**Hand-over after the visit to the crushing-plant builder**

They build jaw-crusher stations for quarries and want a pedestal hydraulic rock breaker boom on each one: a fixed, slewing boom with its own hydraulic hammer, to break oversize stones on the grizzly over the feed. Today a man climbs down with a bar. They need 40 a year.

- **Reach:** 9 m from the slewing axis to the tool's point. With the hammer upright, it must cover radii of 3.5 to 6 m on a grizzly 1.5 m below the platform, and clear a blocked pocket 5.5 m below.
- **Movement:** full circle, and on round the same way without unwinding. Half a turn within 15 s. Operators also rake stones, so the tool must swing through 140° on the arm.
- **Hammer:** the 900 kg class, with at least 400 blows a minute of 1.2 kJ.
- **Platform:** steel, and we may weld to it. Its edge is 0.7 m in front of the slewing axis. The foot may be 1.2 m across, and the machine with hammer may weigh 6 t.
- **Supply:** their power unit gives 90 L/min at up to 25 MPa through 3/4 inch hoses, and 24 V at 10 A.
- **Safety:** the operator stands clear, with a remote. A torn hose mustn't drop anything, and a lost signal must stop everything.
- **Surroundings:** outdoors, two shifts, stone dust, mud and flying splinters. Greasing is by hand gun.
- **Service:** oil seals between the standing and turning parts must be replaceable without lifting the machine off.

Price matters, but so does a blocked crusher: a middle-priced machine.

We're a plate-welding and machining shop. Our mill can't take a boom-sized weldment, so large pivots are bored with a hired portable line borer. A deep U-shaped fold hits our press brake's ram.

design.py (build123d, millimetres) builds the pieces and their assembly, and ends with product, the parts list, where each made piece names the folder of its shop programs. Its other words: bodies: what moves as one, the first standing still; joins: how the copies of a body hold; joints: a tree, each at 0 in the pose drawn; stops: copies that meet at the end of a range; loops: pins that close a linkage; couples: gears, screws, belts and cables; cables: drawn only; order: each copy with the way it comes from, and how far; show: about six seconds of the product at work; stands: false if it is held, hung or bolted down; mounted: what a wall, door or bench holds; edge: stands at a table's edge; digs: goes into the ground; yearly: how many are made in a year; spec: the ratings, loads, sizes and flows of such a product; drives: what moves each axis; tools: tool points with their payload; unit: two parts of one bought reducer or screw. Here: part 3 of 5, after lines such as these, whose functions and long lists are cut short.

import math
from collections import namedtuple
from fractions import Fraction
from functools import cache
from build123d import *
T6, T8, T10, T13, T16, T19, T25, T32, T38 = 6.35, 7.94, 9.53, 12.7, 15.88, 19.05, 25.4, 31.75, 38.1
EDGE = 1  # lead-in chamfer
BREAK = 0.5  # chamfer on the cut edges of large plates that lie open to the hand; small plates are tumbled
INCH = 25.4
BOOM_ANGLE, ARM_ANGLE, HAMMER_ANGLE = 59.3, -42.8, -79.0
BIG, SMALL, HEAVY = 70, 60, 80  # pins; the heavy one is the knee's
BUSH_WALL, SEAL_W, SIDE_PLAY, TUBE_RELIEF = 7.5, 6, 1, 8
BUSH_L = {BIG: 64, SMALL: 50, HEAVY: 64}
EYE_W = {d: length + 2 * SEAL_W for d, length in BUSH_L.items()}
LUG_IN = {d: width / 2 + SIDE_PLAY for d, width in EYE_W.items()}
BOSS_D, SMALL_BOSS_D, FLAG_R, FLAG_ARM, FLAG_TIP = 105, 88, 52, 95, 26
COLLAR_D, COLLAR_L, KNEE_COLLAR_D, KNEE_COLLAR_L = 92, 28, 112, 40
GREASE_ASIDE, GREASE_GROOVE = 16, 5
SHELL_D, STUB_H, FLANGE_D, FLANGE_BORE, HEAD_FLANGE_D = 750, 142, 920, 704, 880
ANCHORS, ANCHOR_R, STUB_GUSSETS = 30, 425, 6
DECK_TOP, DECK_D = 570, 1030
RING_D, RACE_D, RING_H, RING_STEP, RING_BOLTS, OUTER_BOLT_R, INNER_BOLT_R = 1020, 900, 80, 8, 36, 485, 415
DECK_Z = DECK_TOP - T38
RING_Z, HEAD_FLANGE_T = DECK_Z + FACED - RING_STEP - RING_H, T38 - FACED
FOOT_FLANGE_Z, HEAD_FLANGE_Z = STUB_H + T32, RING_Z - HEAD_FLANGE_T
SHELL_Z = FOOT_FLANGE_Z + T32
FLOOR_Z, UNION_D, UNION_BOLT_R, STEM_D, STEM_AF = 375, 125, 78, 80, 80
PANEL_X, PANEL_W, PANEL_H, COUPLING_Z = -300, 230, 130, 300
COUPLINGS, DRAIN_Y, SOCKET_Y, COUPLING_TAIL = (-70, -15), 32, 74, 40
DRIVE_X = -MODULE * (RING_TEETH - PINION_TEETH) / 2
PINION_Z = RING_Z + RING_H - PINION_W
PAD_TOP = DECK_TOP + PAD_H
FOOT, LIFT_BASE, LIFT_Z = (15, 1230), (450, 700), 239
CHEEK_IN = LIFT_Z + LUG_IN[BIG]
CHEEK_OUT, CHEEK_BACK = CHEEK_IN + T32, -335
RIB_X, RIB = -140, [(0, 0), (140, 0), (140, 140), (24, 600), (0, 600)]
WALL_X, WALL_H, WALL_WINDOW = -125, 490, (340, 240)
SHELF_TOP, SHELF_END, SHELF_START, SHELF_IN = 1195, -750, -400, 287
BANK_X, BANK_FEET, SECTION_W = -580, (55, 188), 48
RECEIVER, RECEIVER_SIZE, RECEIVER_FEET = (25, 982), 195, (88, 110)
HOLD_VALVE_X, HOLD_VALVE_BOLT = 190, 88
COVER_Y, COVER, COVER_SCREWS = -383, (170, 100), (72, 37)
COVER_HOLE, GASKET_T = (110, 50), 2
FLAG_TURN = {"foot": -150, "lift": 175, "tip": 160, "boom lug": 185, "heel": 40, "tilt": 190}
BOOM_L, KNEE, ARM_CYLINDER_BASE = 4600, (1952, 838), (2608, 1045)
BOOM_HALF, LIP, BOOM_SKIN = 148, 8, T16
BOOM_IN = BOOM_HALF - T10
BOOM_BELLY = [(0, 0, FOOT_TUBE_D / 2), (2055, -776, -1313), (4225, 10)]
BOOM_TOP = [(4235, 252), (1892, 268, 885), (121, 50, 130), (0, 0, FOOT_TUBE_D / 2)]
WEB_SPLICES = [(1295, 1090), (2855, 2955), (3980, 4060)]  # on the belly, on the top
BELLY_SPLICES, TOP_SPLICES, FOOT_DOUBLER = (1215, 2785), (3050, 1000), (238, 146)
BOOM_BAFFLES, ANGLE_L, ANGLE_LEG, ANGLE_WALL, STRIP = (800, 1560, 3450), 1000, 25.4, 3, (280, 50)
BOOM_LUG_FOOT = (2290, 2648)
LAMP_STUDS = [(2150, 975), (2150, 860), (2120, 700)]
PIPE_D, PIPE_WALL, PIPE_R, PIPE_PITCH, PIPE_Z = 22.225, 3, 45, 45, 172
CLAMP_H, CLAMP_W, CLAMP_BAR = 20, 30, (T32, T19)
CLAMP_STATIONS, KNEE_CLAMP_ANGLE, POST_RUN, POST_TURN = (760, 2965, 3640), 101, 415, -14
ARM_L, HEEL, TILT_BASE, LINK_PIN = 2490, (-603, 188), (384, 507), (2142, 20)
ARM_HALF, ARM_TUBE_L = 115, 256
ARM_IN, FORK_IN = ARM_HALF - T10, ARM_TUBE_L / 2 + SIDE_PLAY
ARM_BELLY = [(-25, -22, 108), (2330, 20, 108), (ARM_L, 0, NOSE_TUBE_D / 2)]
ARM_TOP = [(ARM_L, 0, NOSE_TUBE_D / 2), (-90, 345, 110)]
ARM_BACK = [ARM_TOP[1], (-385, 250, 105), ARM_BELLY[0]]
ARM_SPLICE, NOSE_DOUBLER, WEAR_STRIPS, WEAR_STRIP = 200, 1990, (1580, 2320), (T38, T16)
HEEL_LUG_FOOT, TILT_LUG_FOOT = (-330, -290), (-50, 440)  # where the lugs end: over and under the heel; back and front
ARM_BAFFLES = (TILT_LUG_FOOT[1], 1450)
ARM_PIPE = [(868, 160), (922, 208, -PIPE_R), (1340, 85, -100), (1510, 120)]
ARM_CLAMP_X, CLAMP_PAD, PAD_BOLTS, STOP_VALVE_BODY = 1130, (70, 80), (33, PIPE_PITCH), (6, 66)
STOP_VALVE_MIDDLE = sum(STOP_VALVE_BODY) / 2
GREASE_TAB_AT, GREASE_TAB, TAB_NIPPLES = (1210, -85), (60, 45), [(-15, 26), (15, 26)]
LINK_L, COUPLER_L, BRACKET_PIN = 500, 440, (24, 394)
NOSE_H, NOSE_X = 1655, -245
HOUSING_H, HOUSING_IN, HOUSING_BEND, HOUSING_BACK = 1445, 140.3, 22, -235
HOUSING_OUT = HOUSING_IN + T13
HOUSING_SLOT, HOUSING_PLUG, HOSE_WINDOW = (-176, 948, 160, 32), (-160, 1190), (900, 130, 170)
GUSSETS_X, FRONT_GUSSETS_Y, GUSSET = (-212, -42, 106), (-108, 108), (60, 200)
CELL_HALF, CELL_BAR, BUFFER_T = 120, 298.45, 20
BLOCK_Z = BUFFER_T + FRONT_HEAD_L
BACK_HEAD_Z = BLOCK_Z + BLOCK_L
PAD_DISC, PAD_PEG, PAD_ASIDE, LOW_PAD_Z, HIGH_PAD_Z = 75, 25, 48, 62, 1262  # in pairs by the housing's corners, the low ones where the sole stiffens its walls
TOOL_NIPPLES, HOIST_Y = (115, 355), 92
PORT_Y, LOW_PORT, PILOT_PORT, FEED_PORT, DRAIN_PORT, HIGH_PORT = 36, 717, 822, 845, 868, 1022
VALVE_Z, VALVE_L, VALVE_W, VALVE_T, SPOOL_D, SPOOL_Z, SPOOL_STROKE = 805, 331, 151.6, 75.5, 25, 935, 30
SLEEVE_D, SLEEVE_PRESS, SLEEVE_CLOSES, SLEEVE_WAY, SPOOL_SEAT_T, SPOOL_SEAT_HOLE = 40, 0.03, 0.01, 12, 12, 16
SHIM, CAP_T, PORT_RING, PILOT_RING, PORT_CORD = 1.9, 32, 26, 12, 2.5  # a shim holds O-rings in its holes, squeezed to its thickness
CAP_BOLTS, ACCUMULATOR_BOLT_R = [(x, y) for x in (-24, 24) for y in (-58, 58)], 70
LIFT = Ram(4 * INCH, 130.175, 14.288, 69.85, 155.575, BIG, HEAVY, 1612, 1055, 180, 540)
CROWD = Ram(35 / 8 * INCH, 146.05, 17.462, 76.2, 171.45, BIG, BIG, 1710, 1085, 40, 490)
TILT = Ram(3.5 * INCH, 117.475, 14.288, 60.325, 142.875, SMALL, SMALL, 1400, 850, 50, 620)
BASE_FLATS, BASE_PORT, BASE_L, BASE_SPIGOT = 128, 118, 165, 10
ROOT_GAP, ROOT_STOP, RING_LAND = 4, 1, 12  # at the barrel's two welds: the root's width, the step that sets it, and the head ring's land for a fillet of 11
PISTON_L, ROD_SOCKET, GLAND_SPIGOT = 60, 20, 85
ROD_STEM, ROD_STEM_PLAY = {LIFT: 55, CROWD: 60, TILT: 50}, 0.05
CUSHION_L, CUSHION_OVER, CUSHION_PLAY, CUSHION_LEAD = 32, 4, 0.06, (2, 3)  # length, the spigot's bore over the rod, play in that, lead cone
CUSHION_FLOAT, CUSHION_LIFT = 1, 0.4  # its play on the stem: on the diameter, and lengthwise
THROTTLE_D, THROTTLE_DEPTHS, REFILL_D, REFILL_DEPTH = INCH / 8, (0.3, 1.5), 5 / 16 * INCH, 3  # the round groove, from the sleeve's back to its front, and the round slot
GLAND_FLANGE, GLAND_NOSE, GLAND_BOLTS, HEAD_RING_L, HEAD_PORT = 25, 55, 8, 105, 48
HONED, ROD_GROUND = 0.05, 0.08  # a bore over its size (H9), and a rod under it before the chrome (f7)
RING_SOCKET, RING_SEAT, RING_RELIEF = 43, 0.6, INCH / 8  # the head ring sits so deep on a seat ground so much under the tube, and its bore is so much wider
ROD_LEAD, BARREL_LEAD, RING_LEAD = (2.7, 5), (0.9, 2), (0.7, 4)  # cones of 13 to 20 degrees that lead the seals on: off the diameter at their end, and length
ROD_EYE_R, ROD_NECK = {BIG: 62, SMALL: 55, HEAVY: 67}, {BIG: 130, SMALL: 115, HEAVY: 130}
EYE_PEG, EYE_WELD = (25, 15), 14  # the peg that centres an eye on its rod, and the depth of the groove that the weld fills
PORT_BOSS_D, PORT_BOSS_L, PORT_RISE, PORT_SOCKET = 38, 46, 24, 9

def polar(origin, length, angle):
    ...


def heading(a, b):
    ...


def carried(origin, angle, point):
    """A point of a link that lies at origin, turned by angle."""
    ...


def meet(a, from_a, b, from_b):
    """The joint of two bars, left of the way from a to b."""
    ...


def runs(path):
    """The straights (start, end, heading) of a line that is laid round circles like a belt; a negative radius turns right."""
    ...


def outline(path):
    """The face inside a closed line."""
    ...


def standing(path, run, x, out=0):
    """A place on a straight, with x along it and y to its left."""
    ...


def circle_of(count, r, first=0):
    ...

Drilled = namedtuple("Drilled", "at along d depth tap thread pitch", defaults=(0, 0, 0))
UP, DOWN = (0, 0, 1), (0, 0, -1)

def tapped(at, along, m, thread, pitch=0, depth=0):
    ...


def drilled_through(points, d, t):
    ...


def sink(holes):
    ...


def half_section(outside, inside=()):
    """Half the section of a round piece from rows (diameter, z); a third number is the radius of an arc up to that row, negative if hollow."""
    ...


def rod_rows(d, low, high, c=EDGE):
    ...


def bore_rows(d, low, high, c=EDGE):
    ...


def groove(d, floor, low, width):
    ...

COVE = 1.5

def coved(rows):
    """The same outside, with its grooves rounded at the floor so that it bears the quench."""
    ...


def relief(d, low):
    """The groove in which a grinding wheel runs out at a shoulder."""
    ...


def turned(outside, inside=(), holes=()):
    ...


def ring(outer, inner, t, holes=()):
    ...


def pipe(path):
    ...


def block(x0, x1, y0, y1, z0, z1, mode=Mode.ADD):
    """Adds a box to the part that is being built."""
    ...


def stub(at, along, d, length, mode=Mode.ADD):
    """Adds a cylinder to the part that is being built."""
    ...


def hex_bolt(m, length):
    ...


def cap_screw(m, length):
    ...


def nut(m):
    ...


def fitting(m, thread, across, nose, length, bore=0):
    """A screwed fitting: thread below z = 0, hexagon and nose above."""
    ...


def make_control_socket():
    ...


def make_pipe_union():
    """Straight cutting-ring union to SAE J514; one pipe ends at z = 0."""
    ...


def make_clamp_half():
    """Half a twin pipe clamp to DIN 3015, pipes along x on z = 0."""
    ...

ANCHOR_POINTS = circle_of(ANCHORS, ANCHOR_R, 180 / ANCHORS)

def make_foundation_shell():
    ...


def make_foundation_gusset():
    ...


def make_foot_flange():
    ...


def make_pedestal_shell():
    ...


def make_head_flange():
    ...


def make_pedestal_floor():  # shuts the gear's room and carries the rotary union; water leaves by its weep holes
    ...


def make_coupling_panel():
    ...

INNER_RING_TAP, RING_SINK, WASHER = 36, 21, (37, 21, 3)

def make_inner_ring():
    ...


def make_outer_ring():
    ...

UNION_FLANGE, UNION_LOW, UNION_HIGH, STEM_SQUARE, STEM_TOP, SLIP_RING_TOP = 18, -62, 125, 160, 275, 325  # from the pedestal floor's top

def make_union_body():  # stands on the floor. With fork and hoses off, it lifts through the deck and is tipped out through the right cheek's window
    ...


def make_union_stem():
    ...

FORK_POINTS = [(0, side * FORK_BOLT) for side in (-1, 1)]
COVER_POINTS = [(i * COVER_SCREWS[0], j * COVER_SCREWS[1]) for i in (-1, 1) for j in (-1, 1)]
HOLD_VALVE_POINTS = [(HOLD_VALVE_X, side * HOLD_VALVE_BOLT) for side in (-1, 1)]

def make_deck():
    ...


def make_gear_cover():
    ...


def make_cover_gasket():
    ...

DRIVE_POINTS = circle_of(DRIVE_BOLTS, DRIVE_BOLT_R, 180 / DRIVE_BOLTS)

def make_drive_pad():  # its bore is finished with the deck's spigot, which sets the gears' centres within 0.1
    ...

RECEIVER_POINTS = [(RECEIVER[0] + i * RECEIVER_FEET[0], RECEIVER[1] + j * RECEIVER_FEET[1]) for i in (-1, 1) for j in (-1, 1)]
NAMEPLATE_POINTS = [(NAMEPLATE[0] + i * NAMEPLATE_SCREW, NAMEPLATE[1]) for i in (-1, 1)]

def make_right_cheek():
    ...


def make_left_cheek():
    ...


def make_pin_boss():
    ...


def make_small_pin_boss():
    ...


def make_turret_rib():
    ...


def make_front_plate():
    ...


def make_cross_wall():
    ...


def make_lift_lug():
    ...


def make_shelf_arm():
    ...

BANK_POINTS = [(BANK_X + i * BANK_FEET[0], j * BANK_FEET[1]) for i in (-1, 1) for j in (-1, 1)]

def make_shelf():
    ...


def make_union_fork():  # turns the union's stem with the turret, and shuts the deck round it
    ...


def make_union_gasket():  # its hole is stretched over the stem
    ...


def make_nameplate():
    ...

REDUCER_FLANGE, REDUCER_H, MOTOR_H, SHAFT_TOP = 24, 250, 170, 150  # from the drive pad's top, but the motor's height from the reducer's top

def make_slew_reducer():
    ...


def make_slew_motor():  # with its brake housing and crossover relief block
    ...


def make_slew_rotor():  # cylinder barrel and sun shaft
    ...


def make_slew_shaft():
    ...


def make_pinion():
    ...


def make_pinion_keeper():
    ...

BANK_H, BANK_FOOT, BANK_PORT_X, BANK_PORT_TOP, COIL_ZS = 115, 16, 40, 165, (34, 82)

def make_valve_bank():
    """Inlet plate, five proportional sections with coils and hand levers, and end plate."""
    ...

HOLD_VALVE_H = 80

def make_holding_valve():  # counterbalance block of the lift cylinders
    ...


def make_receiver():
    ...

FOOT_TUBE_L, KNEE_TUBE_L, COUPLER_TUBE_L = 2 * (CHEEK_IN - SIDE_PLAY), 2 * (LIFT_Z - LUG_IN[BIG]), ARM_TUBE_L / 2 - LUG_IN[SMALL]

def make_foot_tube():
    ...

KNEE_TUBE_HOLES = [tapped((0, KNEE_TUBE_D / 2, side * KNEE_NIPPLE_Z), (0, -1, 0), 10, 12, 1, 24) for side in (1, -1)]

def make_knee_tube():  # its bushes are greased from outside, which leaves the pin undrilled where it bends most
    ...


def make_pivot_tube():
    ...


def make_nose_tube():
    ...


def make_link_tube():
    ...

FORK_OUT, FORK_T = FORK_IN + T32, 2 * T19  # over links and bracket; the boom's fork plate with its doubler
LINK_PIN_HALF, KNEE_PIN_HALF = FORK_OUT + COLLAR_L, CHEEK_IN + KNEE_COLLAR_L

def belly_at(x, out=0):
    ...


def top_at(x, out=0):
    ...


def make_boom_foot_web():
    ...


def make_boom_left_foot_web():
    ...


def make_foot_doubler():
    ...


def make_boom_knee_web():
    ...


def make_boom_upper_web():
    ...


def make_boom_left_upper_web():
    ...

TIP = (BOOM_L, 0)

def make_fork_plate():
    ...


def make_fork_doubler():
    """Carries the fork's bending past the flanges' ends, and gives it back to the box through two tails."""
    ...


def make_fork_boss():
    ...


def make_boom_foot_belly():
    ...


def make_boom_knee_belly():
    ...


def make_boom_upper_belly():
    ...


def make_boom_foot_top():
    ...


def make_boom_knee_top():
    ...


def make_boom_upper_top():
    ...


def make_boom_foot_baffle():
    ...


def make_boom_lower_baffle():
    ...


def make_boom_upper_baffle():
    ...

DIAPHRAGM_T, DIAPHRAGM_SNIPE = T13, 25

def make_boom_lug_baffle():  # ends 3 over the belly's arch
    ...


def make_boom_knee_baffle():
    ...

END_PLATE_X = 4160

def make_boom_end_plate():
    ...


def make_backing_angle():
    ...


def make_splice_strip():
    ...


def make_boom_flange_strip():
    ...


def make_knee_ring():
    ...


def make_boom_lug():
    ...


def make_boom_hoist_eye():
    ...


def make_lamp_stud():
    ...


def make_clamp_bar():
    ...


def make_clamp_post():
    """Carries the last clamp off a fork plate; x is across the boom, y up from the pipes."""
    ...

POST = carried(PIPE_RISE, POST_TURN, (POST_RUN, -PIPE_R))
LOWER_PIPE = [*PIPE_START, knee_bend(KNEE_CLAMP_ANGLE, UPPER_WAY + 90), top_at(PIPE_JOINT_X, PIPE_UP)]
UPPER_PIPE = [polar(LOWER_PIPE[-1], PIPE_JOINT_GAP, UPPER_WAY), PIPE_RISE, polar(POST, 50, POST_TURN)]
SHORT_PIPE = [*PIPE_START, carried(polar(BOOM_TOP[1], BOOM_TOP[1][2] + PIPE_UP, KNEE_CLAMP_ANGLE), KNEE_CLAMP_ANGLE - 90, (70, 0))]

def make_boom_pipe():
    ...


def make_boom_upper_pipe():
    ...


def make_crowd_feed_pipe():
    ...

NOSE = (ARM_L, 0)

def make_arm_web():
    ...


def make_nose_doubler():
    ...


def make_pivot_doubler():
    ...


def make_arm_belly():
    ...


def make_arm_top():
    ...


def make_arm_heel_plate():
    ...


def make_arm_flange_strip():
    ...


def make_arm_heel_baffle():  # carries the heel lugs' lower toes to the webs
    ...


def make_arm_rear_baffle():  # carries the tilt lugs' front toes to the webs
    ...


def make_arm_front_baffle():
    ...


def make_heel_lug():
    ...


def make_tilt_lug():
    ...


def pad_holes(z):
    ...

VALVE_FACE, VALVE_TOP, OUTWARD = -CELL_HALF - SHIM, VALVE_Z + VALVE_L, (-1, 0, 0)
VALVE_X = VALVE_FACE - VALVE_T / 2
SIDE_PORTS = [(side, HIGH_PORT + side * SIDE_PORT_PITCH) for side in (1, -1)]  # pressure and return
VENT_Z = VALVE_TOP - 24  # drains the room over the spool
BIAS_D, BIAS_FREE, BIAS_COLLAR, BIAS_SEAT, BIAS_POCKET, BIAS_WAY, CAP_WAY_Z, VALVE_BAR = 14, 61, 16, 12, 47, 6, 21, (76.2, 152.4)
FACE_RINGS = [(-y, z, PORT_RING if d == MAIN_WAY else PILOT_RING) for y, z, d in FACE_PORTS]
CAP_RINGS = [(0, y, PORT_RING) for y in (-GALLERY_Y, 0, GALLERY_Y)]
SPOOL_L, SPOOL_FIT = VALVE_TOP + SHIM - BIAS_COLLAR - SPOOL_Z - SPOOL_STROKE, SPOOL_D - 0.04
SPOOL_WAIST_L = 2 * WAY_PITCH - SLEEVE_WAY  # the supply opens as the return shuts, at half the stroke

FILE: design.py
SPOOL_WAIST_Z, BALANCE_GROOVES = HIGH_PORT - SPOOL_Z - (SPOOL_STROKE + SPOOL_WAIST_L) / 2, (10, 22, 34, 104, 116, 128, 140)
SPOOL_NOSE, SPOOL_TAIL = [(15, -9), (SPOOL_SEAT_HOLE - 0.15, -2 * COVE)], [(SPOOL_FIT, SPOOL_L - 6), (24, SPOOL_L)]  # cones that throttle its two dashpots: in the seat's hole, and over the vent
SPOOL = ([*SPOOL_NOSE, *relief(SPOOL_SEAT_HOLE, -2 * COVE)[1:3], (SPOOL_FIT - 1, 0), (SPOOL_FIT, 0.5),
          *sorted([*(row for z in BALANCE_GROOVES for row in relief(SPOOL_FIT, z)), *groove(SPOOL_FIT, 12, SPOOL_WAIST_Z, SPOOL_WAIST_L)], key=lambda row: row[1]), *SPOOL_TAIL],
         (), [Drilled((0, 0, SPOOL_L), DOWN, BIAS_D, BIAS_POCKET)])
BIAS_RUNS, BIAS_PRESSED, BIAS_PILOT = BIAS_D - 0.05, BIAS_D + 0.04, SPOOL_D - 0.02
BIAS_PIN = ([*rod_rows(BIAS_RUNS, -BIAS_FREE, 0, 0.5)[:2], (BIAS_RUNS, -BIAS_COLLAR), *rod_rows(BIAS_PILOT, -BIAS_COLLAR, 0, 0.5)[:2], (BIAS_PILOT, 0), (BIAS_PRESSED, 0), *rod_rows(BIAS_PRESSED, 0, BIAS_SEAT, 0.5)[2:]], (),
            [Drilled((0, 0, z), way, BIAS_WAY, 38) for z, way in ((BIAS_SEAT, DOWN), (-BIAS_FREE, UP))])


def make_valve_spool():
    return turned(coved(SPOOL[0]), *SPOOL[1:])


def make_bias_pin():  # the oil that comes through it holds the spool down; its collar centres it, and the cap, in the sleeve
    return turned(*BIAS_PIN)


ACCUMULATOR_T, ACCUMULATOR_RING = 65, (100, 5)


def make_accumulator():
    body, recess = [*rod_rows(162, 0, ACCUMULATOR_T, 1), (112, ACCUMULATOR_T), (112, 72), (88, 80), (26, 80), (26, 84)], ACCUMULATOR_RING[0] + 2 * ACCUMULATOR_RING[1]
    return turned(body, [(recess, 0), (recess, 4), (0, 4)], drilled_through(circle_of(6, ACCUMULATOR_BOLT_R, 30), 13, ACCUMULATOR_T))


# Cylinders: the pins lie along x, and the base port on +y

def ring_face(ram):
    return BASE_L + BASE_SPIGOT + PISTON_L + ram.stroke + GLAND_SPIGOT


def barrel_length(ram):
    return ring_face(ram) - HEAD_RING_L + RING_SOCKET - BASE_L


def rod_length(ram):
    return ram.closed - ROD_NECK[ram.eye] - (BASE_L + BASE_SPIGOT + PISTON_L - ROD_SOCKET)


def gland_points(ram):
    return circle_of(GLAND_BOLTS, (ram.ring - 24) / 2, 180 / GLAND_BOLTS)


def eye(outside, inside, holes, pin, flats_to):
    """A round blank with two flats and a seat for bush and dust seals."""
    half = EYE_W[pin] / 2
    with BuildPart() as part:
        revolve(half_section(outside, inside), Axis.Z)
        for low in (half, -half - 50):
            block(low, low + 50, -100, 100, -100, flats_to, Mode.SUBTRACT)
        stub((-half, 0, 0), (1, 0, 0), pin + 2 * BUSH_WALL, 2 * half, Mode.SUBTRACT)
        chamfer([e for e in part.edges().filter_by(GeomType.CIRCLE) if abs(e.radius - pin / 2 - BUSH_WALL) < 0.01], EDGE)
        sink(holes)
    return part.part


def base_rows(ram):
    """A bevel of 45 degrees opens the barrel's whole wall to the weld. The root pass melts the step that the barrel stands on, and the spigot backs it."""
    r, top, root = ram.tube / 2, BASE_L + BASE_SPIGOT, ram.bore + 2 * ROOT_STOP
    weld = [(ram.tube, BASE_L - ROOT_GAP - (ram.tube - root) / 2), (root, BASE_L - ROOT_GAP), (root, BASE_L)]
    return ([(0, -r), (ram.tube, 0, r), *weld, (ram.bore - 0.2, BASE_L), (ram.bore - 0.2, top - 1), (ram.bore - 2.2, top)],
            [(0, BASE_PORT - 12), (46, BASE_PORT - 12), (46, top)], [Drilled((0, r, BASE_PORT), (0, -1, 0), 20, r - 14)])


def base(ram):
    return eye(*base_rows(ram), ram.pin, BASE_FLATS)


def barrel(ram):
    """The piston's whole stroke lies in the honed tube."""
    end, bore, seat = barrel_length(ram), ram.bore + HONED, ram.tube - RING_SEAT
    return turned([(ram.tube, 0), (ram.tube, end - RING_SOCKET - 2), (seat, end - RING_SOCKET - 2), (seat, end)], [(bore, 0), (bore, end - BARREL_LEAD[1]), (ram.bore + BARREL_LEAD[0], end)])


def head_ring_rows(ram):
    """Its bore is wider than the piston's seal, which so passes the port untouched; a cone then leads it into the barrel."""
    socket, throat, bore, floor = ram.tube - RING_SEAT + 0.1, ram.bore + RING_LEAD[0], ram.bore + RING_RELIEF, RING_SOCKET - HEAD_RING_L
    return ([(ram.tube + 2 * RING_LAND, -HEAD_RING_L), (ram.ring, -HEAD_RING_L + 12), (ram.ring, -1), (ram.ring - 2, 0)],
            [(socket + 2, -HEAD_RING_L), (socket, -HEAD_RING_L + 1), (socket, floor), (throat, floor), (throat, floor + 0.5), (bore, floor + RING_LEAD[1]), (bore, -4), (bore + 2.5, 0)],
            [*(tapped((*p, 0), DOWN, 12, 24) for p in gland_points(ram)), Drilled((0, ram.ring / 2, -HEAD_PORT), (0, -1, 0), 20, (ram.ring - bore) / 2 + 3)])


# From the oil outward, a rod passes two guide rings, a buffer seal that takes the hammer's shocks, a U-cup with its back-up ring, and a wiper
GLAND_FIT, GLAND_O_RING, GUIDE_RING_ZS, BUFFER_SEAL_Z, ROD_SEAL_Z, WIPER_Z = 34, -24, (-35, -11), 12.5, 42, 66
GUIDE_RING, BUFFER_SEAL, ROD_SEAL, WIPER = (INCH / 8, 19.35), (15.6, 6.3), (INCH / 2, 10.5), (3 / 8 * INCH, 7.1)  # their grooves: depth on the diameter, width
BACK_UP, GLAND_CLEAR = INCH / 16, 0.3  # a back-up ring's width; the gland's bore over the rod's size, so that only the guide rings bear

# The gland's spigot seals in the barrel. The port's oil runs round the waist behind it and through cross holes into its bore; a recess in its face lets the oil start the piston
SPIGOT_O_RING, SPIGOT_RECESS, GLAND_WAIST, GLAND_WAYS = -78, (14, 1), (6, -60), (8, -50)  # recess: under the bore, deep; waist: under the bore, start; holes: diameter, place


def o_ring_bore(ram):
    return round(ram.bore + RING_RELIEF - 6.5)


def spigot_ring_bore(ram):
    return round(ram.bore - 6.2)


def gland_rows(ram):
    fit, bore, top, nose = ram.bore + RING_RELIEF - 0.1, ram.rod + GLAND_CLEAR, GLAND_FLANGE + GLAND_NOSE, ram.rod + 26
    grooves = [*((z, *GUIDE_RING) for z in GUIDE_RING_ZS), (BUFFER_SEAL_Z, *BUFFER_SEAL), (ROD_SEAL_Z, ROD_SEAL[0], ROD_SEAL[1] + BACK_UP), (WIPER_Z, *WIPER)]
    plug, waist, throat, recess, floor = ram.bore - 0.2, ram.bore - GLAND_WAIST[0], ram.rod + CUSHION_OVER, ram.bore - SPIGOT_RECESS[0], SPIGOT_RECESS[1] - GLAND_SPIGOT
    ways = [Drilled((x * waist / 2, y * waist / 2, GLAND_WAYS[1]), (-x, -y, 0), GLAND_WAYS[0], (waist - throat) / 2 + 2) for x, y in ((1, 0), (0, 1), (-1, 0), (0, -1))]
    return ([(plug - 2, -GLAND_SPIGOT), (plug, 1 - GLAND_SPIGOT), *groove(plug, spigot_ring_bore(ram), SPIGOT_O_RING, 5.4 + BACK_UP), (plug, GLAND_WAIST[1]), (waist, GLAND_WAIST[1]),
             (waist, -GLAND_FIT - 2), (fit - 2, -GLAND_FIT - 2), (fit, -GLAND_FIT), *groove(fit, o_ring_bore(ram), GLAND_O_RING, 5.4 + BACK_UP), (fit, 0),
             (ram.ring - 2 * BREAK, 0), (ram.ring, BREAK), (ram.ring, GLAND_FLANGE - 2), (ram.ring - 4, GLAND_FLANGE), (nose, GLAND_FLANGE), (nose, top - 3), (nose - 6, top)],
            [(recess, -GLAND_SPIGOT), (recess, floor), (throat + 1, floor), (throat, floor + 0.5), (throat, -45), (bore, -42),
             *(row for z, depth, width in grooves for row in groove(bore, ram.rod + depth, z, width)), (bore, top - 0.5), (bore + 1, top)],
            [*drilled_through(gland_points(ram), 13, GLAND_FLANGE), *ways])


PISTON_SEAL = (5 / 8 * INCH, 20, 3 / 4 * INCH)  # groove for a compact seal: depth on the diameter, start, width


SOCKET_O_RING = PISTON_L - 13  # keeps the oil from passing along the piston's bolt


def socket_ring_bore(ram):
    return round(ROD_STEM[ram] - 1.6)


def piston_rows(ram):
    fit, socket = ram.bore - 0.2, ROD_STEM[ram]
    outside = rod_rows(fit, 0, PISTON_L, 2)
    return ([*outside[:2], *groove(fit, ram.bore - PISTON_SEAL[0], *PISTON_SEAL[1:]), *outside[2:]],
            [(25, 0), (25, PISTON_L - ROD_SOCKET), (socket, PISTON_L - ROD_SOCKET), *groove(socket, socket_ring_bore(ram) + 8, SOCKET_O_RING, 5.4), (socket, PISTON_L - 1), (socket + 2, PISTON_L)])


def rod_holes(ram):
    return [tapped((0, 0, 0), UP, 24, 46), Drilled((0, 0, rod_length(ram)), DOWN, EYE_PEG[0], EYE_PEG[1] + 2)]


def piston_rod_rows(ram):
    """The stem at z = 0 takes cushion sleeve and piston; the gland goes on first, over the lead at the shoulder."""
    d, stem, shoulder, (less, lead) = ram.rod - ROD_GROUND, ROD_STEM[ram] - ROD_STEM_PLAY, ROD_SOCKET + CUSHION_L + CUSHION_LIFT, ROD_LEAD
    return [(stem - less, 0), (stem, lead), (stem, shoulder), (d - less, shoulder), (d, shoulder + lead), (d, rod_length(ram))]


def rod(ram):
    return turned(piston_rod_rows(ram), (), rod_holes(ram))


def cushion_sizes(ram):
    return ram.rod + CUSHION_OVER - CUSHION_PLAY, ROD_STEM[ram] + CUSHION_FLOAT


def cushion_rows(ram):
    (d, bore), (less, lead) = cushion_sizes(ram), CUSHION_LEAD
    return [*rod_rows(d, 0, CUSHION_L, BREAK)[:2], (d, CUSHION_L - lead), (d - less, CUSHION_L)], bore_rows(bore, 0, CUSHION_L, BREAK)


def throttle_at(ram, z):
    """The middle of the groove's round, which runs along +y of the sleeve."""
    shallow, deep = THROTTLE_DEPTHS
    return Vector(0, (cushion_sizes(ram)[0] + THROTTLE_D) / 2 - shallow - (deep - shallow) * z / CUSHION_L, z)


def cushion_sleeve(ram):
    back, front = throttle_at(ram, -1), throttle_at(ram, CUSHION_L + 1)
    with BuildPart() as part:
        revolve(half_section(*cushion_rows(ram)), Axis.Z)
        stub(back, front - back, THROTTLE_D, (front - back).length, Mode.SUBTRACT)
        stub((-ram.rod, 0, REFILL_DEPTH - REFILL_D / 2), (1, 0, 0), REFILL_D, 2 * ram.rod, Mode.SUBTRACT)
    return part.part


def rod_eye_rows(pin):
    """Welded to its rod's soft end, in the groove under its neck."""
    r, neck, low, peg = ROD_EYE_R[pin], min(pin, BIG), -ROD_NECK[pin], EYE_PEG[0] - 0.1
    return ([*rod_rows(peg, low - EYE_PEG[1], low)[:2], (peg, low), (neck - 2 * EYE_WELD, low), (neck, low + EYE_WELD), (neck, -math.sqrt(r * r - neck * neck / 4)), (2 * r, 0, r), (0, r, r)], (),
            [tapped((0, r + 0.5, 0), (0, -1, 0), 10, 12, 1, r - pin / 2)])


def band(ram, under_port=0):
    """Band clip that steadies a long pipe on a barrel; its port's boss stands on the head ring, or on the diameter given."""
    offset = (under_port or ram.ring) / 2 + PORT_RISE
    with BuildPart() as part:
        with BuildSketch():
            Circle(ram.tube / 2 + 5)
            add(outline([(17, 0), (0, offset, 17), (-17, 0)]))
            with Locations((0, -ram.tube / 2 - 12)):
                Rectangle(26, 24)
            Circle(ram.tube / 2, mode=Mode.SUBTRACT)
            with Locations((0, offset)):
                Circle(PIPE_D / 2, mode=Mode.SUBTRACT)
        extrude(amount=15, both=True)
        stub((-26, -ram.tube / 2 - 15, 0), (1, 0, 0), 14, 52)
    return part.part


PORT_BOSS = ([(18, -7), (19.8, -6), (19.8, 0), (PORT_BOSS_D, 0), (PORT_BOSS_D, PORT_BOSS_L - 2), (PORT_BOSS_D - 4, PORT_BOSS_L)], (),
             [Drilled((0, 0, -7), UP, 13, PORT_RISE + 9), Drilled((PORT_BOSS_D / 2, 0, PORT_RISE), (-1, 0, 0), 22.5, PORT_BOSS_D / 2 - 4)])


@cache
def make_port_boss():
    return turned(*PORT_BOSS)


def head_run(ram, to):
    """From the head port's middle back to a height on the barrel."""
    return ring_face(ram) - HEAD_PORT - to


# Each starts in its port boss, along +x
LIFT_HEAD_PIPE = [(PORT_SOCKET, 0), (head_run(LIFT, 470), PIPE_R, PIPE_R), (head_run(LIFT, 380), 95, -PIPE_R), (head_run(LIFT, 330), 140)]
LIFT_BASE_PIPE = [(PORT_SOCKET, 0), (235, PIPE_R, PIPE_R), (185, 2 * PIPE_R)]
CROWD_HEAD_PIPE = [(PORT_SOCKET, 0), (head_run(CROWD, 390), PIPE_R, PIPE_R), (head_run(CROWD, 310), 22)]
CROWD_BASE_PIPE = [(PORT_SOCKET, 0), (60, 0)]
TILT_HEAD_PIPE = [(PORT_SOCKET, 0), (head_run(TILT, 560), PIPE_R, PIPE_R), (head_run(TILT, 560) + PIPE_R, 2 * PIPE_R + 5)]
TILT_BASE_PIPE = [(PORT_SOCKET, 0), (350, PIPE_R, PIPE_R), (350 + PIPE_R, 2 * PIPE_R + 5)]


@cache
def make_lift_base():
    return base(LIFT)


@cache
def make_lift_barrel():
    return barrel(LIFT)


@cache
def make_lift_head_ring():
    return turned(*head_ring_rows(LIFT))


@cache
def make_lift_gland():
    return turned(*gland_rows(LIFT))


@cache
def make_lift_piston():
    return turned(*piston_rows(LIFT))


@cache
def make_lift_rod():
    return rod(LIFT)


@cache
def make_lift_cushion_sleeve():
    return cushion_sleeve(LIFT)


@cache
def make_lift_head_pipe():
    return pipe(LIFT_HEAD_PIPE)


@cache
def make_lift_base_pipe():
    return pipe(LIFT_BASE_PIPE)


def make_crowd_base():
    return base(CROWD)


def make_crowd_barrel():
    return barrel(CROWD)


def make_crowd_head_ring():
    return turned(*head_ring_rows(CROWD))


def make_crowd_gland():
    return turned(*gland_rows(CROWD))


def make_crowd_piston():
    return turned(*piston_rows(CROWD))


def make_crowd_rod():
    return rod(CROWD)


def make_crowd_cushion_sleeve():
    return cushion_sleeve(CROWD)


def make_crowd_head_pipe():
    return pipe(CROWD_HEAD_PIPE)


def make_crowd_base_pipe():
    return pipe(CROWD_BASE_PIPE)


def make_tilt_base():
    return base(TILT)


def make_tilt_barrel():
    return barrel(TILT)


def make_tilt_head_ring():
    return turned(*head_ring_rows(TILT))


def make_tilt_gland():
    return turned(*gland_rows(TILT))


def make_tilt_piston():
    return turned(*piston_rows(TILT))


def make_tilt_rod():
    return rod(TILT)


def make_tilt_cushion_sleeve():
    return cushion_sleeve(TILT)


def make_tilt_head_pipe():
    return pipe(TILT_HEAD_PIPE)


def make_tilt_base_pipe():
    return pipe(TILT_BASE_PIPE)


@cache
def make_large_rod_eye():
    return eye(*rod_eye_rows(BIG), BIG, 100)


@cache
def make_heavy_rod_eye():
    return eye(*rod_eye_rows(HEAVY), HEAVY, 100)


def make_small_rod_eye():
    return eye(*rod_eye_rows(SMALL), SMALL, 100)


# Where the links lie

SIDE, FLIP = Location(Plane.XZ), Rot(180, 0, 0)


def link(origin, angle):
    return SIDE * Location((*origin, 0), (0, 0, angle))


def sides(frame, inner, t):
    """A plate on the right, then on the left."""
    return [frame * Pos(0, 0, inner), frame * Pos(0, 0, -inner - t)]


def ends(frame, point, z, turn=0):
    """Right, then left, with z pointing outward."""
    at = frame * Location((*point, 0), (0, 0, turn))
    return [at * Pos(0, 0, z), at * FLIP * Pos(0, 0, z)]


def facing(at, along, x_dir=None):
    return Location(Plane(at, x_dir=x_dir, z_dir=along))


def pipe_end(frame, path, last=True):
    start, end, way = runs(path)[-1 if last else 0]
    return frame * Location((*(end if last else start), 0), (0, 0, way if last else way + 180)) * Rot(0, 90, 0)


TIP_AT, KNEE_AT, CROWD_AT = (carried(FOOT, BOOM_ANGLE, p) for p in (TIP, KNEE, ARM_CYLINDER_BASE))
NOSE_AT, HEEL_AT, TILT_AT, LINK_AT = (carried(TIP_AT, ARM_ANGLE, p) for p in (NOSE, HEEL, TILT_BASE, LINK_PIN))
BRACKET_AT = carried(NOSE_AT, HAMMER_ANGLE, BRACKET_PIN)
KNUCKLE_AT = meet(LINK_AT, LINK_L, BRACKET_AT, COUPLER_L)
BOOM, ARM, BRACKET = link(FOOT, BOOM_ANGLE), link(TIP_AT, ARM_ANGLE), link(NOSE_AT, HAMMER_ANGLE)
LINKS, COUPLER = link(LINK_AT, heading(LINK_AT, KNUCKLE_AT)), link(BRACKET_AT, heading(BRACKET_AT, KNUCKLE_AT))
HAMMER = BRACKET * facing((NOSE_H, -NOSE_X, 0), (-1, 0, 0), (0, 1, 0))
UPRIGHT, ACROSS = Rot(90, 0, 0), Rot(0, 90, 0)
DRIVE, UNION, BANK = Pos(DRIVE_X, 0, PAD_TOP), Pos(0, 0, FLOOR_Z + T13), Pos(BANK_X, 0, SHELF_TOP + T13)
PANEL = facing((PANEL_X, 0, 0), (-1, 0, 0), (0, -1, 0))
RADIO = SIDE * Pos(*RECEIVER, -CHEEK_OUT) * Rot(0, 180, 0)
HOLD_VALVE = Pos(HOLD_VALVE_X, 0, DECK_TOP)

Fitted = namedtuple("Fitted", "name ram kind number link length roll base_roll base_way")


def fitted(name, ram, kind, number, start, end, z, roll, base_roll, base_way=1):
    return Fitted(name, ram, kind, number, link(start, heading(start, end)) * Pos(0, 0, z), math.dist(start, end), roll, base_roll, base_way)


RAMS = [fitted("right lift", LIFT, "Lift", 1, LIFT_BASE, KNEE_AT, LIFT_Z, 0, 0), fitted("left lift", LIFT, "Lift", 2, LIFT_BASE, KNEE_AT, -LIFT_Z, 180, 180),
        fitted("crowd", CROWD, "Crowd", 1, CROWD_AT, HEEL_AT, 0, 90, 0, -1), fitted("tilt", TILT, "Tilt", 1, TILT_AT, KNUCKLE_AT, 0, 158, 202)]


def on_barrel(c, z=0):
    return c.link * ACROSS * Pos(0, 0, z)


def on_head(c, z=0):
    return on_barrel(c, ring_face(c.ram) + z) * Rot(0, 0, -c.ram.port_turn)


def on_piston(c, z=0):
    return on_barrel(c, BASE_L + BASE_SPIGOT + c.length - c.ram.closed + z)


def head_boss(c):
    return on_head(c) * facing((0, c.ram.ring / 2, -HEAD_PORT), (0, 1, 0), DOWN)


def base_boss(c):
    return on_barrel(c) * facing((0, c.ram.tube / 2, BASE_PORT), (0, 1, 0), (0, 0, c.base_way))


def head_pipe(c):
    return head_boss(c) * Pos(0, 0, PORT_RISE) * Rot(c.roll, 0, 0)


def base_pipe(c):
    return base_boss(c) * Pos(0, 0, PORT_RISE) * Rot(c.base_roll, 0, 0)


def rams(ram):
    return [c for c in RAMS if c.ram is ram]


RAM_PIPES = {"Lift": (LIFT_HEAD_PIPE, LIFT_BASE_PIPE), "Crowd": (CROWD_HEAD_PIPE, CROWD_BASE_PIPE), "Tilt": (TILT_HEAD_PIPE, TILT_BASE_PIPE)}
RAM_MOUTHS = [pipe_end(frame(c), path) for c in RAMS for frame, path in zip((head_pipe, base_pipe), RAM_PIPES[c.kind])]
# Going out on all 90 L/min, a lift cylinder's head port lets out 24 L/min, and the crowd's 48; the tilt's lets out 27, on 50 L/min. Coming in on 50 L/min, a lift's base port lets out 47, and the others 94
BURST_FLOWS = {"Small burst valve": 35, "Burst valve": 70, "Large burst valve": 130}  # L/min at which each shuts
BURST_VALVES = [name for c in RAMS for name in (("Small burst valve", "Burst valve") if c.ram is LIFT else ("Burst valve", "Large burst valve"))]
BURST_MOUTHS = {name: [at for at, valve in zip(RAM_MOUTHS, BURST_VALVES) if valve == name] for name in BURST_FLOWS}
ROD_EYES = ["Heavy rod eye-1", "Heavy rod eye-2", "Large rod eye-1", "Small rod eye-1"]

# Each mouth of a pivot bore takes a dust seal, and most a bush behind it
Seat = namedtuple("Seat", "host pin at bushed")


def seats(host, pin, frame, point, length):
    return [Seat(host, pin, at, k == 0 or length > EYE_W[pin]) for k, at in enumerate(ends(frame, point, length / 2))]


COUPLER_MOUTHS = ends(COUPLER, (COUPLER_L, 0), ARM_TUBE_L / 2)
KNEE_SEATS = ends(BOOM, KNEE, KNEE_TUBE_L / 2)
SEATS = [*seats("Foot tube-1", BIG, BOOM, (0, 0), FOOT_TUBE_L), *(Seat("Knee tube-1", HEAVY, at, False) for at in KNEE_SEATS), *seats("Pivot tube-1", BIG, ARM, (0, 0), ARM_TUBE_L),
         *seats("Nose tube-1", SMALL, ARM, NOSE, ARM_TUBE_L), *seats("Link tube-1", SMALL, ARM, LINK_PIN, ARM_TUBE_L), *seats("Link tube-2", SMALL, COUPLER, (0, 0), ARM_TUBE_L),
         *(Seat(f"Coupler tube-{k}", SMALL, at, False) for k, outer in enumerate(COUPLER_MOUTHS, 1) for at in (outer, outer * Pos(0, 0, -COUPLER_TUBE_L) * FLIP)),
         *(seat for c, rod_eye in zip(RAMS, ROD_EYES) for host, pin, x in ((f"{c.kind} base-{c.number}", c.ram.pin, 0), (rod_eye, c.ram.eye, c.length)) for seat in seats(host, pin, c.link, (x, 0), EYE_W[pin]))]
SEALED = {d: [s for s in SEATS if s.pin == d] for d in BUSH_L}
BUSHED = {d: [s for s in SEALED[d] if s.bushed] for d in BUSH_L}

# Flagged pins: z points to the flag, x along it
Flagged = namedtuple("Flagged", "pin at half body")


def flagged(pin, frame, point, name, half, body, z=0, left=True):
    return Flagged(pin, frame * Location((*point, z), (0, 0, FLAG_TURN[name])) * (FLIP if left else Location()), half, body)


LUG_HALF = LUG_IN[BIG] + T32
FLAGGED = [flagged("Foot pin-1", SIDE, FOOT, "foot", CHEEK_OUT, "turret"), flagged("Lug pin-1", SIDE, LIFT_BASE, "lift", LUG_HALF, "turret", LIFT_Z, False),
           flagged("Lug pin-2", SIDE, LIFT_BASE, "lift", LUG_HALF, "turret", -LIFT_Z), flagged("Lug pin-3", BOOM, ARM_CYLINDER_BASE, "boom lug", LUG_HALF, "boom"),
           flagged("Lug pin-4", ARM, HEEL, "heel", LUG_HALF, "arm"), flagged("Tip pin-1", BOOM, TIP, "tip", FORK_IN + FORK_T, "boom"), flagged("Tilt pin-1", ARM, TILT_BASE, "tilt", LUG_IN[SMALL] + T32, "arm")]
BOLTED_FLAGS, KEEPER_AT = [p for p in FLAGGED if p.pin != "Tip pin-1"], FLAGGED[5].at * Pos(FLAG_ARM, 0, FLAGGED[5].half)
LINKAGE_PINS = [LINKS * Rot(0, 0, 90), LINKS * Location((LINK_L, 0, 0), (0, 0, 90)), BRACKET * Rot(0, 0, 90), BRACKET * Location((*BRACKET_PIN, 0), (0, 0, 90))]
COLLARS = [at for pin in LINKAGE_PINS for at in ends(pin, (0, 0), FORK_OUT)]
BOLTED_COLLARS = (0, 1, 2, 3, 5, 7)
CROSS_BOLTS = [COLLARS[k] * Pos(0, 0, COLLAR_L / 2) * ACROSS for k in BOLTED_COLLARS]
KNEE_COLLARS = ends(BOOM, KNEE, CHEEK_IN)
KNEE_BOLTS = [at * Pos(0, 0, KNEE_COLLAR_L / 2) * ACROSS for at in KNEE_COLLARS]
PIN_NIPPLES = {**{p.pin: [p.at * Pos(0, 0, p.half + T16)] + [p.at * FLIP * Pos(0, 0, p.half)] * (p.half > LUG_HALF) for p in FLAGGED},
               **{f"Linkage pin-{k}": [at * Pos(0, GREASE_ASIDE, LINK_PIN_HALF), at * Pos(0, GREASE_ASIDE, -LINK_PIN_HALF) * FLIP] for k, at in enumerate(LINKAGE_PINS, 1)}}
EYE_NIPPLES = [c.link * facing((c.length, ROD_EYE_R[c.ram.eye], 0), (0, 1, 0)) for c in RAMS]
TAB = ARM * standing(ARM_TOP, 0, GREASE_TAB_AT[0], T13) * facing((0, 0, GREASE_TAB_AT[1]), (-1, 0, 0), DOWN)
NIPPLES = [*((pin, at) for pin, places in PIN_NIPPLES.items() for at in places), *zip(ROD_EYES, EYE_NIPPLES),
           *(("Knee tube-1", BOOM * Pos(*KNEE) * facing(hole.at, (0, 1, 0))) for hole in KNEE_TUBE_HOLES), *(("Front head-1", HAMMER * facing((-CELL_HALF, 0, z), OUTWARD)) for z in TOOL_NIPPLES),
           *(("Grease tab-1", TAB * Pos(*p, T16)) for p in TAB_NIPPLES)]

# Inside and on top of the boom
BAFFLES = [BOOM * standing(BOOM_BELLY, int(x > KNEE[0]), x) * ACROSS * Pos(0, 0, -T8 / 2) for x in (*BOOM_BAFFLES, END_PLATE_X)]
DIAPHRAGMS = [BOOM * standing(BOOM_TOP, 0, x) * ACROSS * Pos(0, 0, z) for x, z in zip(BOOM_LUG_FOOT, (0, -DIAPHRAGM_T))]
ANGLE_SEAMS = [BOOM * standing(*where) for where in ((BOOM_BELLY, 0, 850), (BOOM_BELLY, 1, 3300), (BOOM_TOP, 1, 800), (BOOM_TOP, 0, 3350))]
SPLICES = [BOOM * Location(((belly_at(b)[0] + top_at(t)[0]) / 2, (belly_at(b)[1] + top_at(t)[1]) / 2, 0), (0, 0, heading(belly_at(b), top_at(t)))) for b, t in WEB_SPLICES[:2]]
RIGHT_WEB, LEFT_WEB = sides(BOOM, BOOM_IN, T10)
BOOM_STRIPS = [BOOM * standing(path, run, x) * Rot(-90, 0, 0) for path, splices in ((BOOM_BELLY, BELLY_SPLICES), (BOOM_TOP, TOP_SPLICES)) for run, x in enumerate(splices)]
ARM_STRIPS = [ARM * standing(path, 0, ARM_SPLICE) * Rot(-90, 0, 0) for path in (ARM_BELLY, ARM_TOP)]
KNEE_BAR = Location((*polar(BOOM_TOP[1], BOOM_TOP[1][2] + BOOM_SKIN, KNEE_CLAMP_ANGLE), 0), (0, 0, KNEE_CLAMP_ANGLE + 90))
STRAIGHT_BARS = [standing(BOOM_TOP, int(x < KNEE[0]), x, BOOM_SKIN) for x in CLAMP_STATIONS]
BARS = [BOOM * at * UPRIGHT for at in (STRAIGHT_BARS[0], KNEE_BAR, *STRAIGHT_BARS[1:])]
POSTS = BOOM * Location((*POST, 0), (0, 0, POST_TURN))
CLAMPS = [*(bar * Pos(0, side * PIPE_Z, CLAMP_BAR[1] + CLAMP_H) for bar in BARS for side in (1, -1)), *(POSTS * Pos(0, 0, side * PIPE_Z) * Rot(-90, 0, 0) for side in (1, -1)),
          *(bar * Pos(0, 0, CLAMP_BAR[1] + CLAMP_H) for bar in BARS[:2])]
LONG_PIPES = [BOOM * Pos(0, 0, side * (PIPE_Z + out * PIPE_PITCH / 2)) for side in (1, -1) for out in (1, -1)]
SHORT_PIPES = [BOOM * Pos(0, 0, side * PIPE_PITCH / 2) for side in (1, -1)]
ARM_PIPES = [ARM * Pos(0, 0, side * (ARM_HALF + T16 + CLAMP_H)) for side in (1, -1)]
PADS = [*ends(ARM * standing(ARM_PIPE, 1, ARM_CLAMP_X), (0, 0), ARM_HALF), *ends(ARM * standing(ARM_PIPE, 2, ARM_PIPE[-1][0]), (STOP_VALVE_MIDDLE, 0), ARM_HALF)]
ARM_CLAMPS = [at * Pos(side * PAD_BOLTS[0] / 2, 0, T16 + CLAMP_H) for at in PADS[:2] for side in (-1, 1)]
FOOT_MOUTHS = [pipe_end(at, LOWER_PIPE, False) for at in LONG_PIPES + SHORT_PIPES]
PIPE_JOINTS = [pipe_end(at, LOWER_PIPE) for at in LONG_PIPES]
TIP_MOUTHS, KNEE_MOUTHS = [pipe_end(at, UPPER_PIPE) for at in LONG_PIPES], [pipe_end(at, SHORT_PIPE) for at in SHORT_PIPES]
ARM_MOUTHS, STOP_VALVES = [pipe_end(at, ARM_PIPE, False) for at in ARM_PIPES], [pipe_end(at, ARM_PIPE) * Rot(0, 0, 90 * side) for at, side in zip(ARM_PIPES, (1, -1))]

# On the hammer
CELL_BACK = HAMMER * facing((-CELL_HALF, 0, 0), OUTWARD, (0, -1, 0))
GUSSETS = [*(HAMMER * Pos(x, side * HOUSING_OUT, HOUSING_H) * Rot(0, 0, 90 * side) for side in (-1, 1) for x in GUSSETS_X), *(HAMMER * Pos(HOUSING_OUT, y, HOUSING_H) for y in FRONT_GUSSETS_Y)]
PLUG_BOSSES = [HAMMER * facing((HOUSING_PLUG[0], side * HOUSING_OUT, HOUSING_PLUG[1]), (0, side, 0)) for side in (-1, 1)]
GUIDE_PADS = [HAMMER * facing(hole.at, -Vector(hole.along)) for z in (LOW_PAD_Z, HIGH_PAD_Z) for hole in pad_holes(z)]
CARRIERS = [HAMMER * Pos(0, 0, BLOCK_Z), HAMMER * Pos(0, 0, BACK_HEAD_Z) * FLIP]
CAP = HAMMER * Pos(VALVE_X, 0, VALVE_TOP + SHIM)
VALVE_PLUGS = [HAMMER * Pos(VALVE_X, 0, VALVE_Z) * FLIP, HAMMER * facing((VALVE_X, -VALVE_W / 2, VENT_Z), (0, -1, 0)), CAP * facing((0, VALVE_W / 2, CAP_WAY_Z), (0, 1, 0))]
PORT_PLUGS = [HAMMER * facing((VALVE_X, side * VALVE_W / 2, z), (0, side, 0)) for side, z in SIDE_PORTS]
PORT_RINGS = [*(CELL_BACK * Pos(x, y, SHIM / 2) for x, y, _ in FACE_RINGS[:2]), *(CAP * Pos(x, y, -SHIM / 2) for x, y, _ in CAP_RINGS)]
HAMMER_PORTS = [CELL_BACK * Pos(side * PORT_Y, HOSE_WINDOW[0], SHIM + VALVE_T) for side in (1, -1)]
ADAPTER_L, COUPLING_L, NIPPLE_L = 130, 115, 13
COUPLING_PLACES = [PANEL * Pos(y, COUPLING_Z, T16) for y in (*COUPLINGS, DRAIN_Y, SOCKET_Y)]
SPOOL_AT = HAMMER * Pos(VALVE_X, 0, SPOOL_Z)
TOP_BUFFER_D, SEAL_LIP = 125, 2  # a lip is drawn as it is moulded, so much into what it wipes

if __name__ == "__main__":
    assembly = Compound(children=[
        Location() * make_foundation_shell(),  # Foundation shell-1
        *[Rot(0, 0, 360 * k / STUB_GUSSETS) * Pos(SHELL_D / 2, T19 / 2, 0) * UPRIGHT * make_foundation_gusset() for k in range(STUB_GUSSETS)],  # Foundation gusset
        *[Pos(0, 0, z) * make_foot_flange() for z in (STUB_H, FOOT_FLANGE_Z)],  # Foot flange
        Pos(0, 0, SHELL_Z) * make_pedestal_shell(),  # Pedestal shell-1
        Pos(0, 0, FLOOR_Z) * make_pedestal_floor(),  # Pedestal floor-1
        PANEL * make_coupling_panel(),  # Coupling panel-1
        Pos(0, 0, HEAD_FLANGE_Z) * make_head_flange(),  # Head flange-1
        *[Pos(*p, SHELL_Z) * hex_bolt(24, 90) for p in ANCHOR_POINTS],  # Anchor bolt
        *[Pos(*p, STUB_H) * FLIP * nut(24) for p in ANCHOR_POINTS],  # Anchor nut
        Pos(0, 0, RING_Z) * make_inner_ring(),  # Slewing inner ring-1
        Pos(0, 0, RING_Z + RING_STEP) * make_outer_ring(),  # Slewing outer ring-1
        *[Pos(*p, HEAD_FLANGE_Z) * FLIP * ring(*WASHER) for p in circle_of(RING_BOLTS, INNER_BOLT_R)],  # Ring washer
        *[Pos(*p, HEAD_FLANGE_Z - WASHER[2]) * FLIP * hex_bolt(20, 70) for p in circle_of(RING_BOLTS, INNER_BOLT_R)],  # Inner ring bolt
        *[Pos(*p, RING_Z + RING_STEP + RING_SINK) * FLIP * cap_screw(20, 80) for p in circle_of(RING_BOLTS, OUTER_BOLT_R)],  # Outer ring bolt
        UNION * make_union_body(),  # Union body-1
        UNION * make_union_stem(),  # Union stem-1
        *[UNION * Pos(*p, UNION_FLANGE) * hex_bolt(12, 30) for p in circle_of(4, UNION_BOLT_R, 45)],  # Union bolt
        *[at * fitting(27, COUPLING_TAIL, 36, 34, COUPLING_L, 16) for at in COUPLING_PLACES[:2]],  # Supply coupling
        COUPLING_PLACES[2] * fitting(20, COUPLING_TAIL, 27, 25, COUPLING_L, 10),  # Drain coupling-1
        COUPLING_PLACES[3] * make_control_socket(),  # Control socket-1

        Pos(0, 0, DECK_Z) * make_deck(),  # Deck-1
        Pos(DRIVE_X, 0, DECK_TOP) * make_drive_pad(),  # Drive pad-1
        SIDE * Pos(0, 0, CHEEK_IN) * make_right_cheek(),  # Right cheek-1
        SIDE * Pos(0, 0, -CHEEK_OUT) * make_left_cheek(),  # Left cheek-1
        SIDE * make_front_plate(),  # Front plate-1
        facing((WALL_X, 0, DECK_TOP), (1, 0, 0), (0, 1, 0)) * make_cross_wall(),  # Cross wall-1
        *[at * make_lift_lug() for at in sides(SIDE, LIFT_Z - LUG_HALF, T32)],  # Lift lug
        *[Pos(RIB_X, side * CHEEK_OUT, DECK_TOP) * Rot(0, 0, 90 * side) * UPRIGHT * Pos(0, 0, -T25 / 2) * make_turret_rib() for side in (-1, 1)],  # Turret rib
        *[at * make_pin_boss() for pin, z in ((FOOT, CHEEK_IN), (LIFT_BASE, CHEEK_IN), (LIFT_BASE, LIFT_Z - LUG_HALF)) for at in ends(SIDE, pin, z)],  # Turret boss
        *[at * make_shelf_arm() for at in sides(SIDE, SHELF_IN, T13)],  # Shelf arm
        Pos(0, 0, SHELF_TOP) * make_shelf(),  # Shelf-1
        Pos(0, 0, DECK_TOP) * make_union_gasket(),  # Union gasket-1

        Pos(0, 0, DECK_TOP + GASKET_T) * make_union_fork(),  # Union fork-1
        *[Pos(*p, DECK_TOP + GASKET_T + T13) * hex_bolt(12, 30) for p in FORK_POINTS],  # Union bolt
        Pos(0, COVER_Y, DECK_TOP) * make_cover_gasket(),  # Cover gasket-1
        Pos(0, COVER_Y, DECK_TOP + GASKET_T) * make_gear_cover(),  # Gear cover-1
        *[Pos(x, COVER_Y + y, DECK_TOP + GASKET_T + T6) * cap_screw(8, 20) for x, y in COVER_POINTS],  # Cover screw
        HOLD_VALVE * make_holding_valve(),  # Holding valve-1
        *[Pos(*p, DECK_TOP + HOLD_VALVE_H) * hex_bolt(12, 110) for p in HOLD_VALVE_POINTS],  # Holding valve bolt
        DRIVE * make_slew_reducer(),  # Slew reducer-1
        DRIVE * Pos(0, 0, REDUCER_H) * make_slew_motor(),  # Slew motor-1
        DRIVE * make_slew_rotor(),  # Slew rotor-1
        DRIVE * make_slew_shaft(),  # Slew shaft-1
        Pos(DRIVE_X, 0, PINION_Z) * make_pinion(),  # Pinion-1
        Pos(DRIVE_X, 0, PINION_Z - T10) * make_pinion_keeper(),  # Pinion keeper-1
        Pos(DRIVE_X, 0, PINION_Z - T10) * FLIP * hex_bolt(20, 50),  # Pinion bolt-1
        *[DRIVE * Pos(*p, REDUCER_FLANGE) * cap_screw(16, 45) for p in DRIVE_POINTS],  # Drive screw
        BANK * make_valve_bank(),  # Valve bank-1
        *[Pos(*p, SHELF_TOP + T13 + BANK_FOOT) * hex_bolt(12, 30) for p in BANK_POINTS],  # Bank bolt
        RADIO * make_receiver(),  # Radio receiver-1
        *[SIDE * Pos(*p, -CHEEK_OUT - 8) * FLIP * cap_screw(8, 20) for p in RECEIVER_POINTS],  # Receiver screw
        SIDE * Pos(0, 0, CHEEK_OUT) * make_nameplate(),  # Nameplate-1
        *[SIDE * Pos(*p, CHEEK_OUT + 1.21) * cap_screw(4, 8) for p in NAMEPLATE_POINTS],  # Nameplate screw

        BOOM * make_boom_foot_belly(),  # Boom foot belly-1
        BOOM * make_boom_knee_belly(),  # Boom knee belly-1
        BOOM * make_boom_upper_belly(),  # Boom upper belly-1
        BOOM * make_boom_foot_top(),  # Boom foot top-1
        BOOM * make_boom_knee_top(),  # Boom knee top-1
        BOOM * make_boom_upper_top(),  # Boom upper top-1
        RIGHT_WEB * make_boom_foot_web(),  # Boom foot web-1
        LEFT_WEB * make_boom_left_foot_web(),  # Boom left foot web-1
        *[at * make_boom_knee_web() for at in sides(BOOM, BOOM_IN, T13)],  # Boom knee web
        RIGHT_WEB * make_boom_upper_web(),  # Boom upper web-1
        LEFT_WEB * make_boom_left_upper_web(),  # Boom left upper web-1
        *[at * make_fork_plate() for at in sides(BOOM, FORK_IN, T19)],  # Fork plate
        *[at * make_fork_doubler() for at in sides(BOOM, FORK_IN + T19, T19)],  # Fork doubler
        *[at * make_foot_doubler() for at in sides(BOOM, BOOM_HALF, T6)],  # Foot doubler
        BOOM * make_foot_tube(),  # Foot tube-1
        BOOM * Pos(*KNEE) * make_knee_tube(),  # Knee tube-1
        *[at * make_knee_ring() for at in ends(BOOM, KNEE, BOOM_IN + T13)],  # Knee ring
        *[at * make_fork_boss() for at in ends(BOOM, TIP, FORK_IN)],  # Fork boss
        *[at * make_pin_boss() for at in ends(BOOM, ARM_CYLINDER_BASE, LUG_IN[BIG])],  # Pin boss
        BAFFLES[0] * make_boom_foot_baffle(),  # Boom foot baffle-1
        BAFFLES[1] * make_boom_lower_baffle(),  # Boom lower baffle-1
        DIAPHRAGMS[0] * make_boom_lug_baffle(),  # Boom lug baffle-1
        DIAPHRAGMS[1] * make_boom_knee_baffle(),  # Boom knee baffle-1
        BAFFLES[2] * make_boom_upper_baffle(),  # Boom upper baffle-1
        BAFFLES[3] * make_boom_end_plate(),  # Boom end plate-1
        *[at * Rot(0, turn, 0) * Pos(0, 0, -BOOM_IN) * make_backing_angle() for at in ANGLE_SEAMS for turn in (180, 0)],  # Backing angle
        *[at * make_splice_strip() for seam in SPLICES for at in sides(seam, BOOM_IN - T6, T6)],  # Splice strip
        *[at * make_boom_flange_strip() for at in BOOM_STRIPS],  # Boom flange strip
        *[at * make_boom_lug() for at in sides(BOOM, LUG_IN[BIG], T32)],  # Boom lug
        BOOM * Pos(0, 0, -T19 / 2) * make_boom_hoist_eye(),  # Boom hoist eye-1
        *[BOOM * Pos(*p, BOOM_IN + T13) * make_lamp_stud() for p in LAMP_STUDS],  # Lamp stud
        *[at * make_clamp_bar() for at in BARS],  # Clamp bar
        *[POSTS * Rot(0, turn, 0) * make_clamp_post() for turn in (-90, 90)],  # Clamp post
        *[at * FLIP * make_clamp_half() for at in CLAMPS],  # Clamp seat
        *[at * make_clamp_half() for at in CLAMPS],  # Clamp cap
        *[at * Pos(0, 0, CLAMP_H) * hex_bolt(10, 55) for at in CLAMPS],  # Clamp bolt
        *[at * make_boom_pipe() for at in LONG_PIPES],  # Boom pipe
        *[at * make_boom_upper_pipe() for at in LONG_PIPES],  # Boom upper pipe
        *[at * make_pipe_union() for at in PIPE_JOINTS],  # Pipe union
        *[at * make_crowd_feed_pipe() for at in SHORT_PIPES],  # Crowd feed pipe

        ARM * make_arm_belly(),  # Arm belly-1
        ARM * make_arm_top(),  # Arm top-1
        ARM * make_arm_heel_plate(),  # Arm heel plate-1
        *[at * make_arm_flange_strip() for at in ARM_STRIPS],  # Arm flange strip
        *[at * make_arm_web() for at in sides(ARM, ARM_IN, T10)],  # Arm web
        *[at * make_nose_doubler() for at in sides(ARM, ARM_HALF, T6)],  # Nose doubler
        *[at * make_pivot_doubler() for at in sides(ARM, ARM_HALF, T8)],  # Pivot doubler
        ARM * standing(ARM_BACK, 1, HEEL_LUG_FOOT[1]) * ACROSS * Pos(0, 0, -T8 / 2) * make_arm_heel_baffle(),  # Arm heel baffle-1
        ARM * standing(ARM_TOP, 0, ARM_BAFFLES[0]) * ACROSS * Pos(0, 0, -T8 / 2) * make_arm_rear_baffle(),  # Arm rear baffle-1
        ARM * standing(ARM_TOP, 0, ARM_BAFFLES[1]) * ACROSS * Pos(0, 0, -T8 / 2) * make_arm_front_baffle(),  # Arm front baffle-1
        ARM * make_pivot_tube(),  # Pivot tube-1
        ARM * Pos(*NOSE) * make_nose_tube(),  # Nose tube-1
        *[at * make_link_tube() for at in (ARM * Pos(*LINK_PIN), COUPLER)],  # Link tube
        *[at * make_heel_lug() for at in sides(ARM, LUG_IN[BIG], T32)],  # Heel lug
        *[at * make_pin_boss() for at in ends(ARM, HEEL, LUG_IN[BIG])],  # Pin boss
        *[at * make_tilt_lug() for at in sides(ARM, LUG_IN[SMALL], T32)],  # Tilt lug
        *[at * make_small_pin_boss() for at in ends(ARM, TILT_BASE, LUG_IN[SMALL])],  # Small pin boss
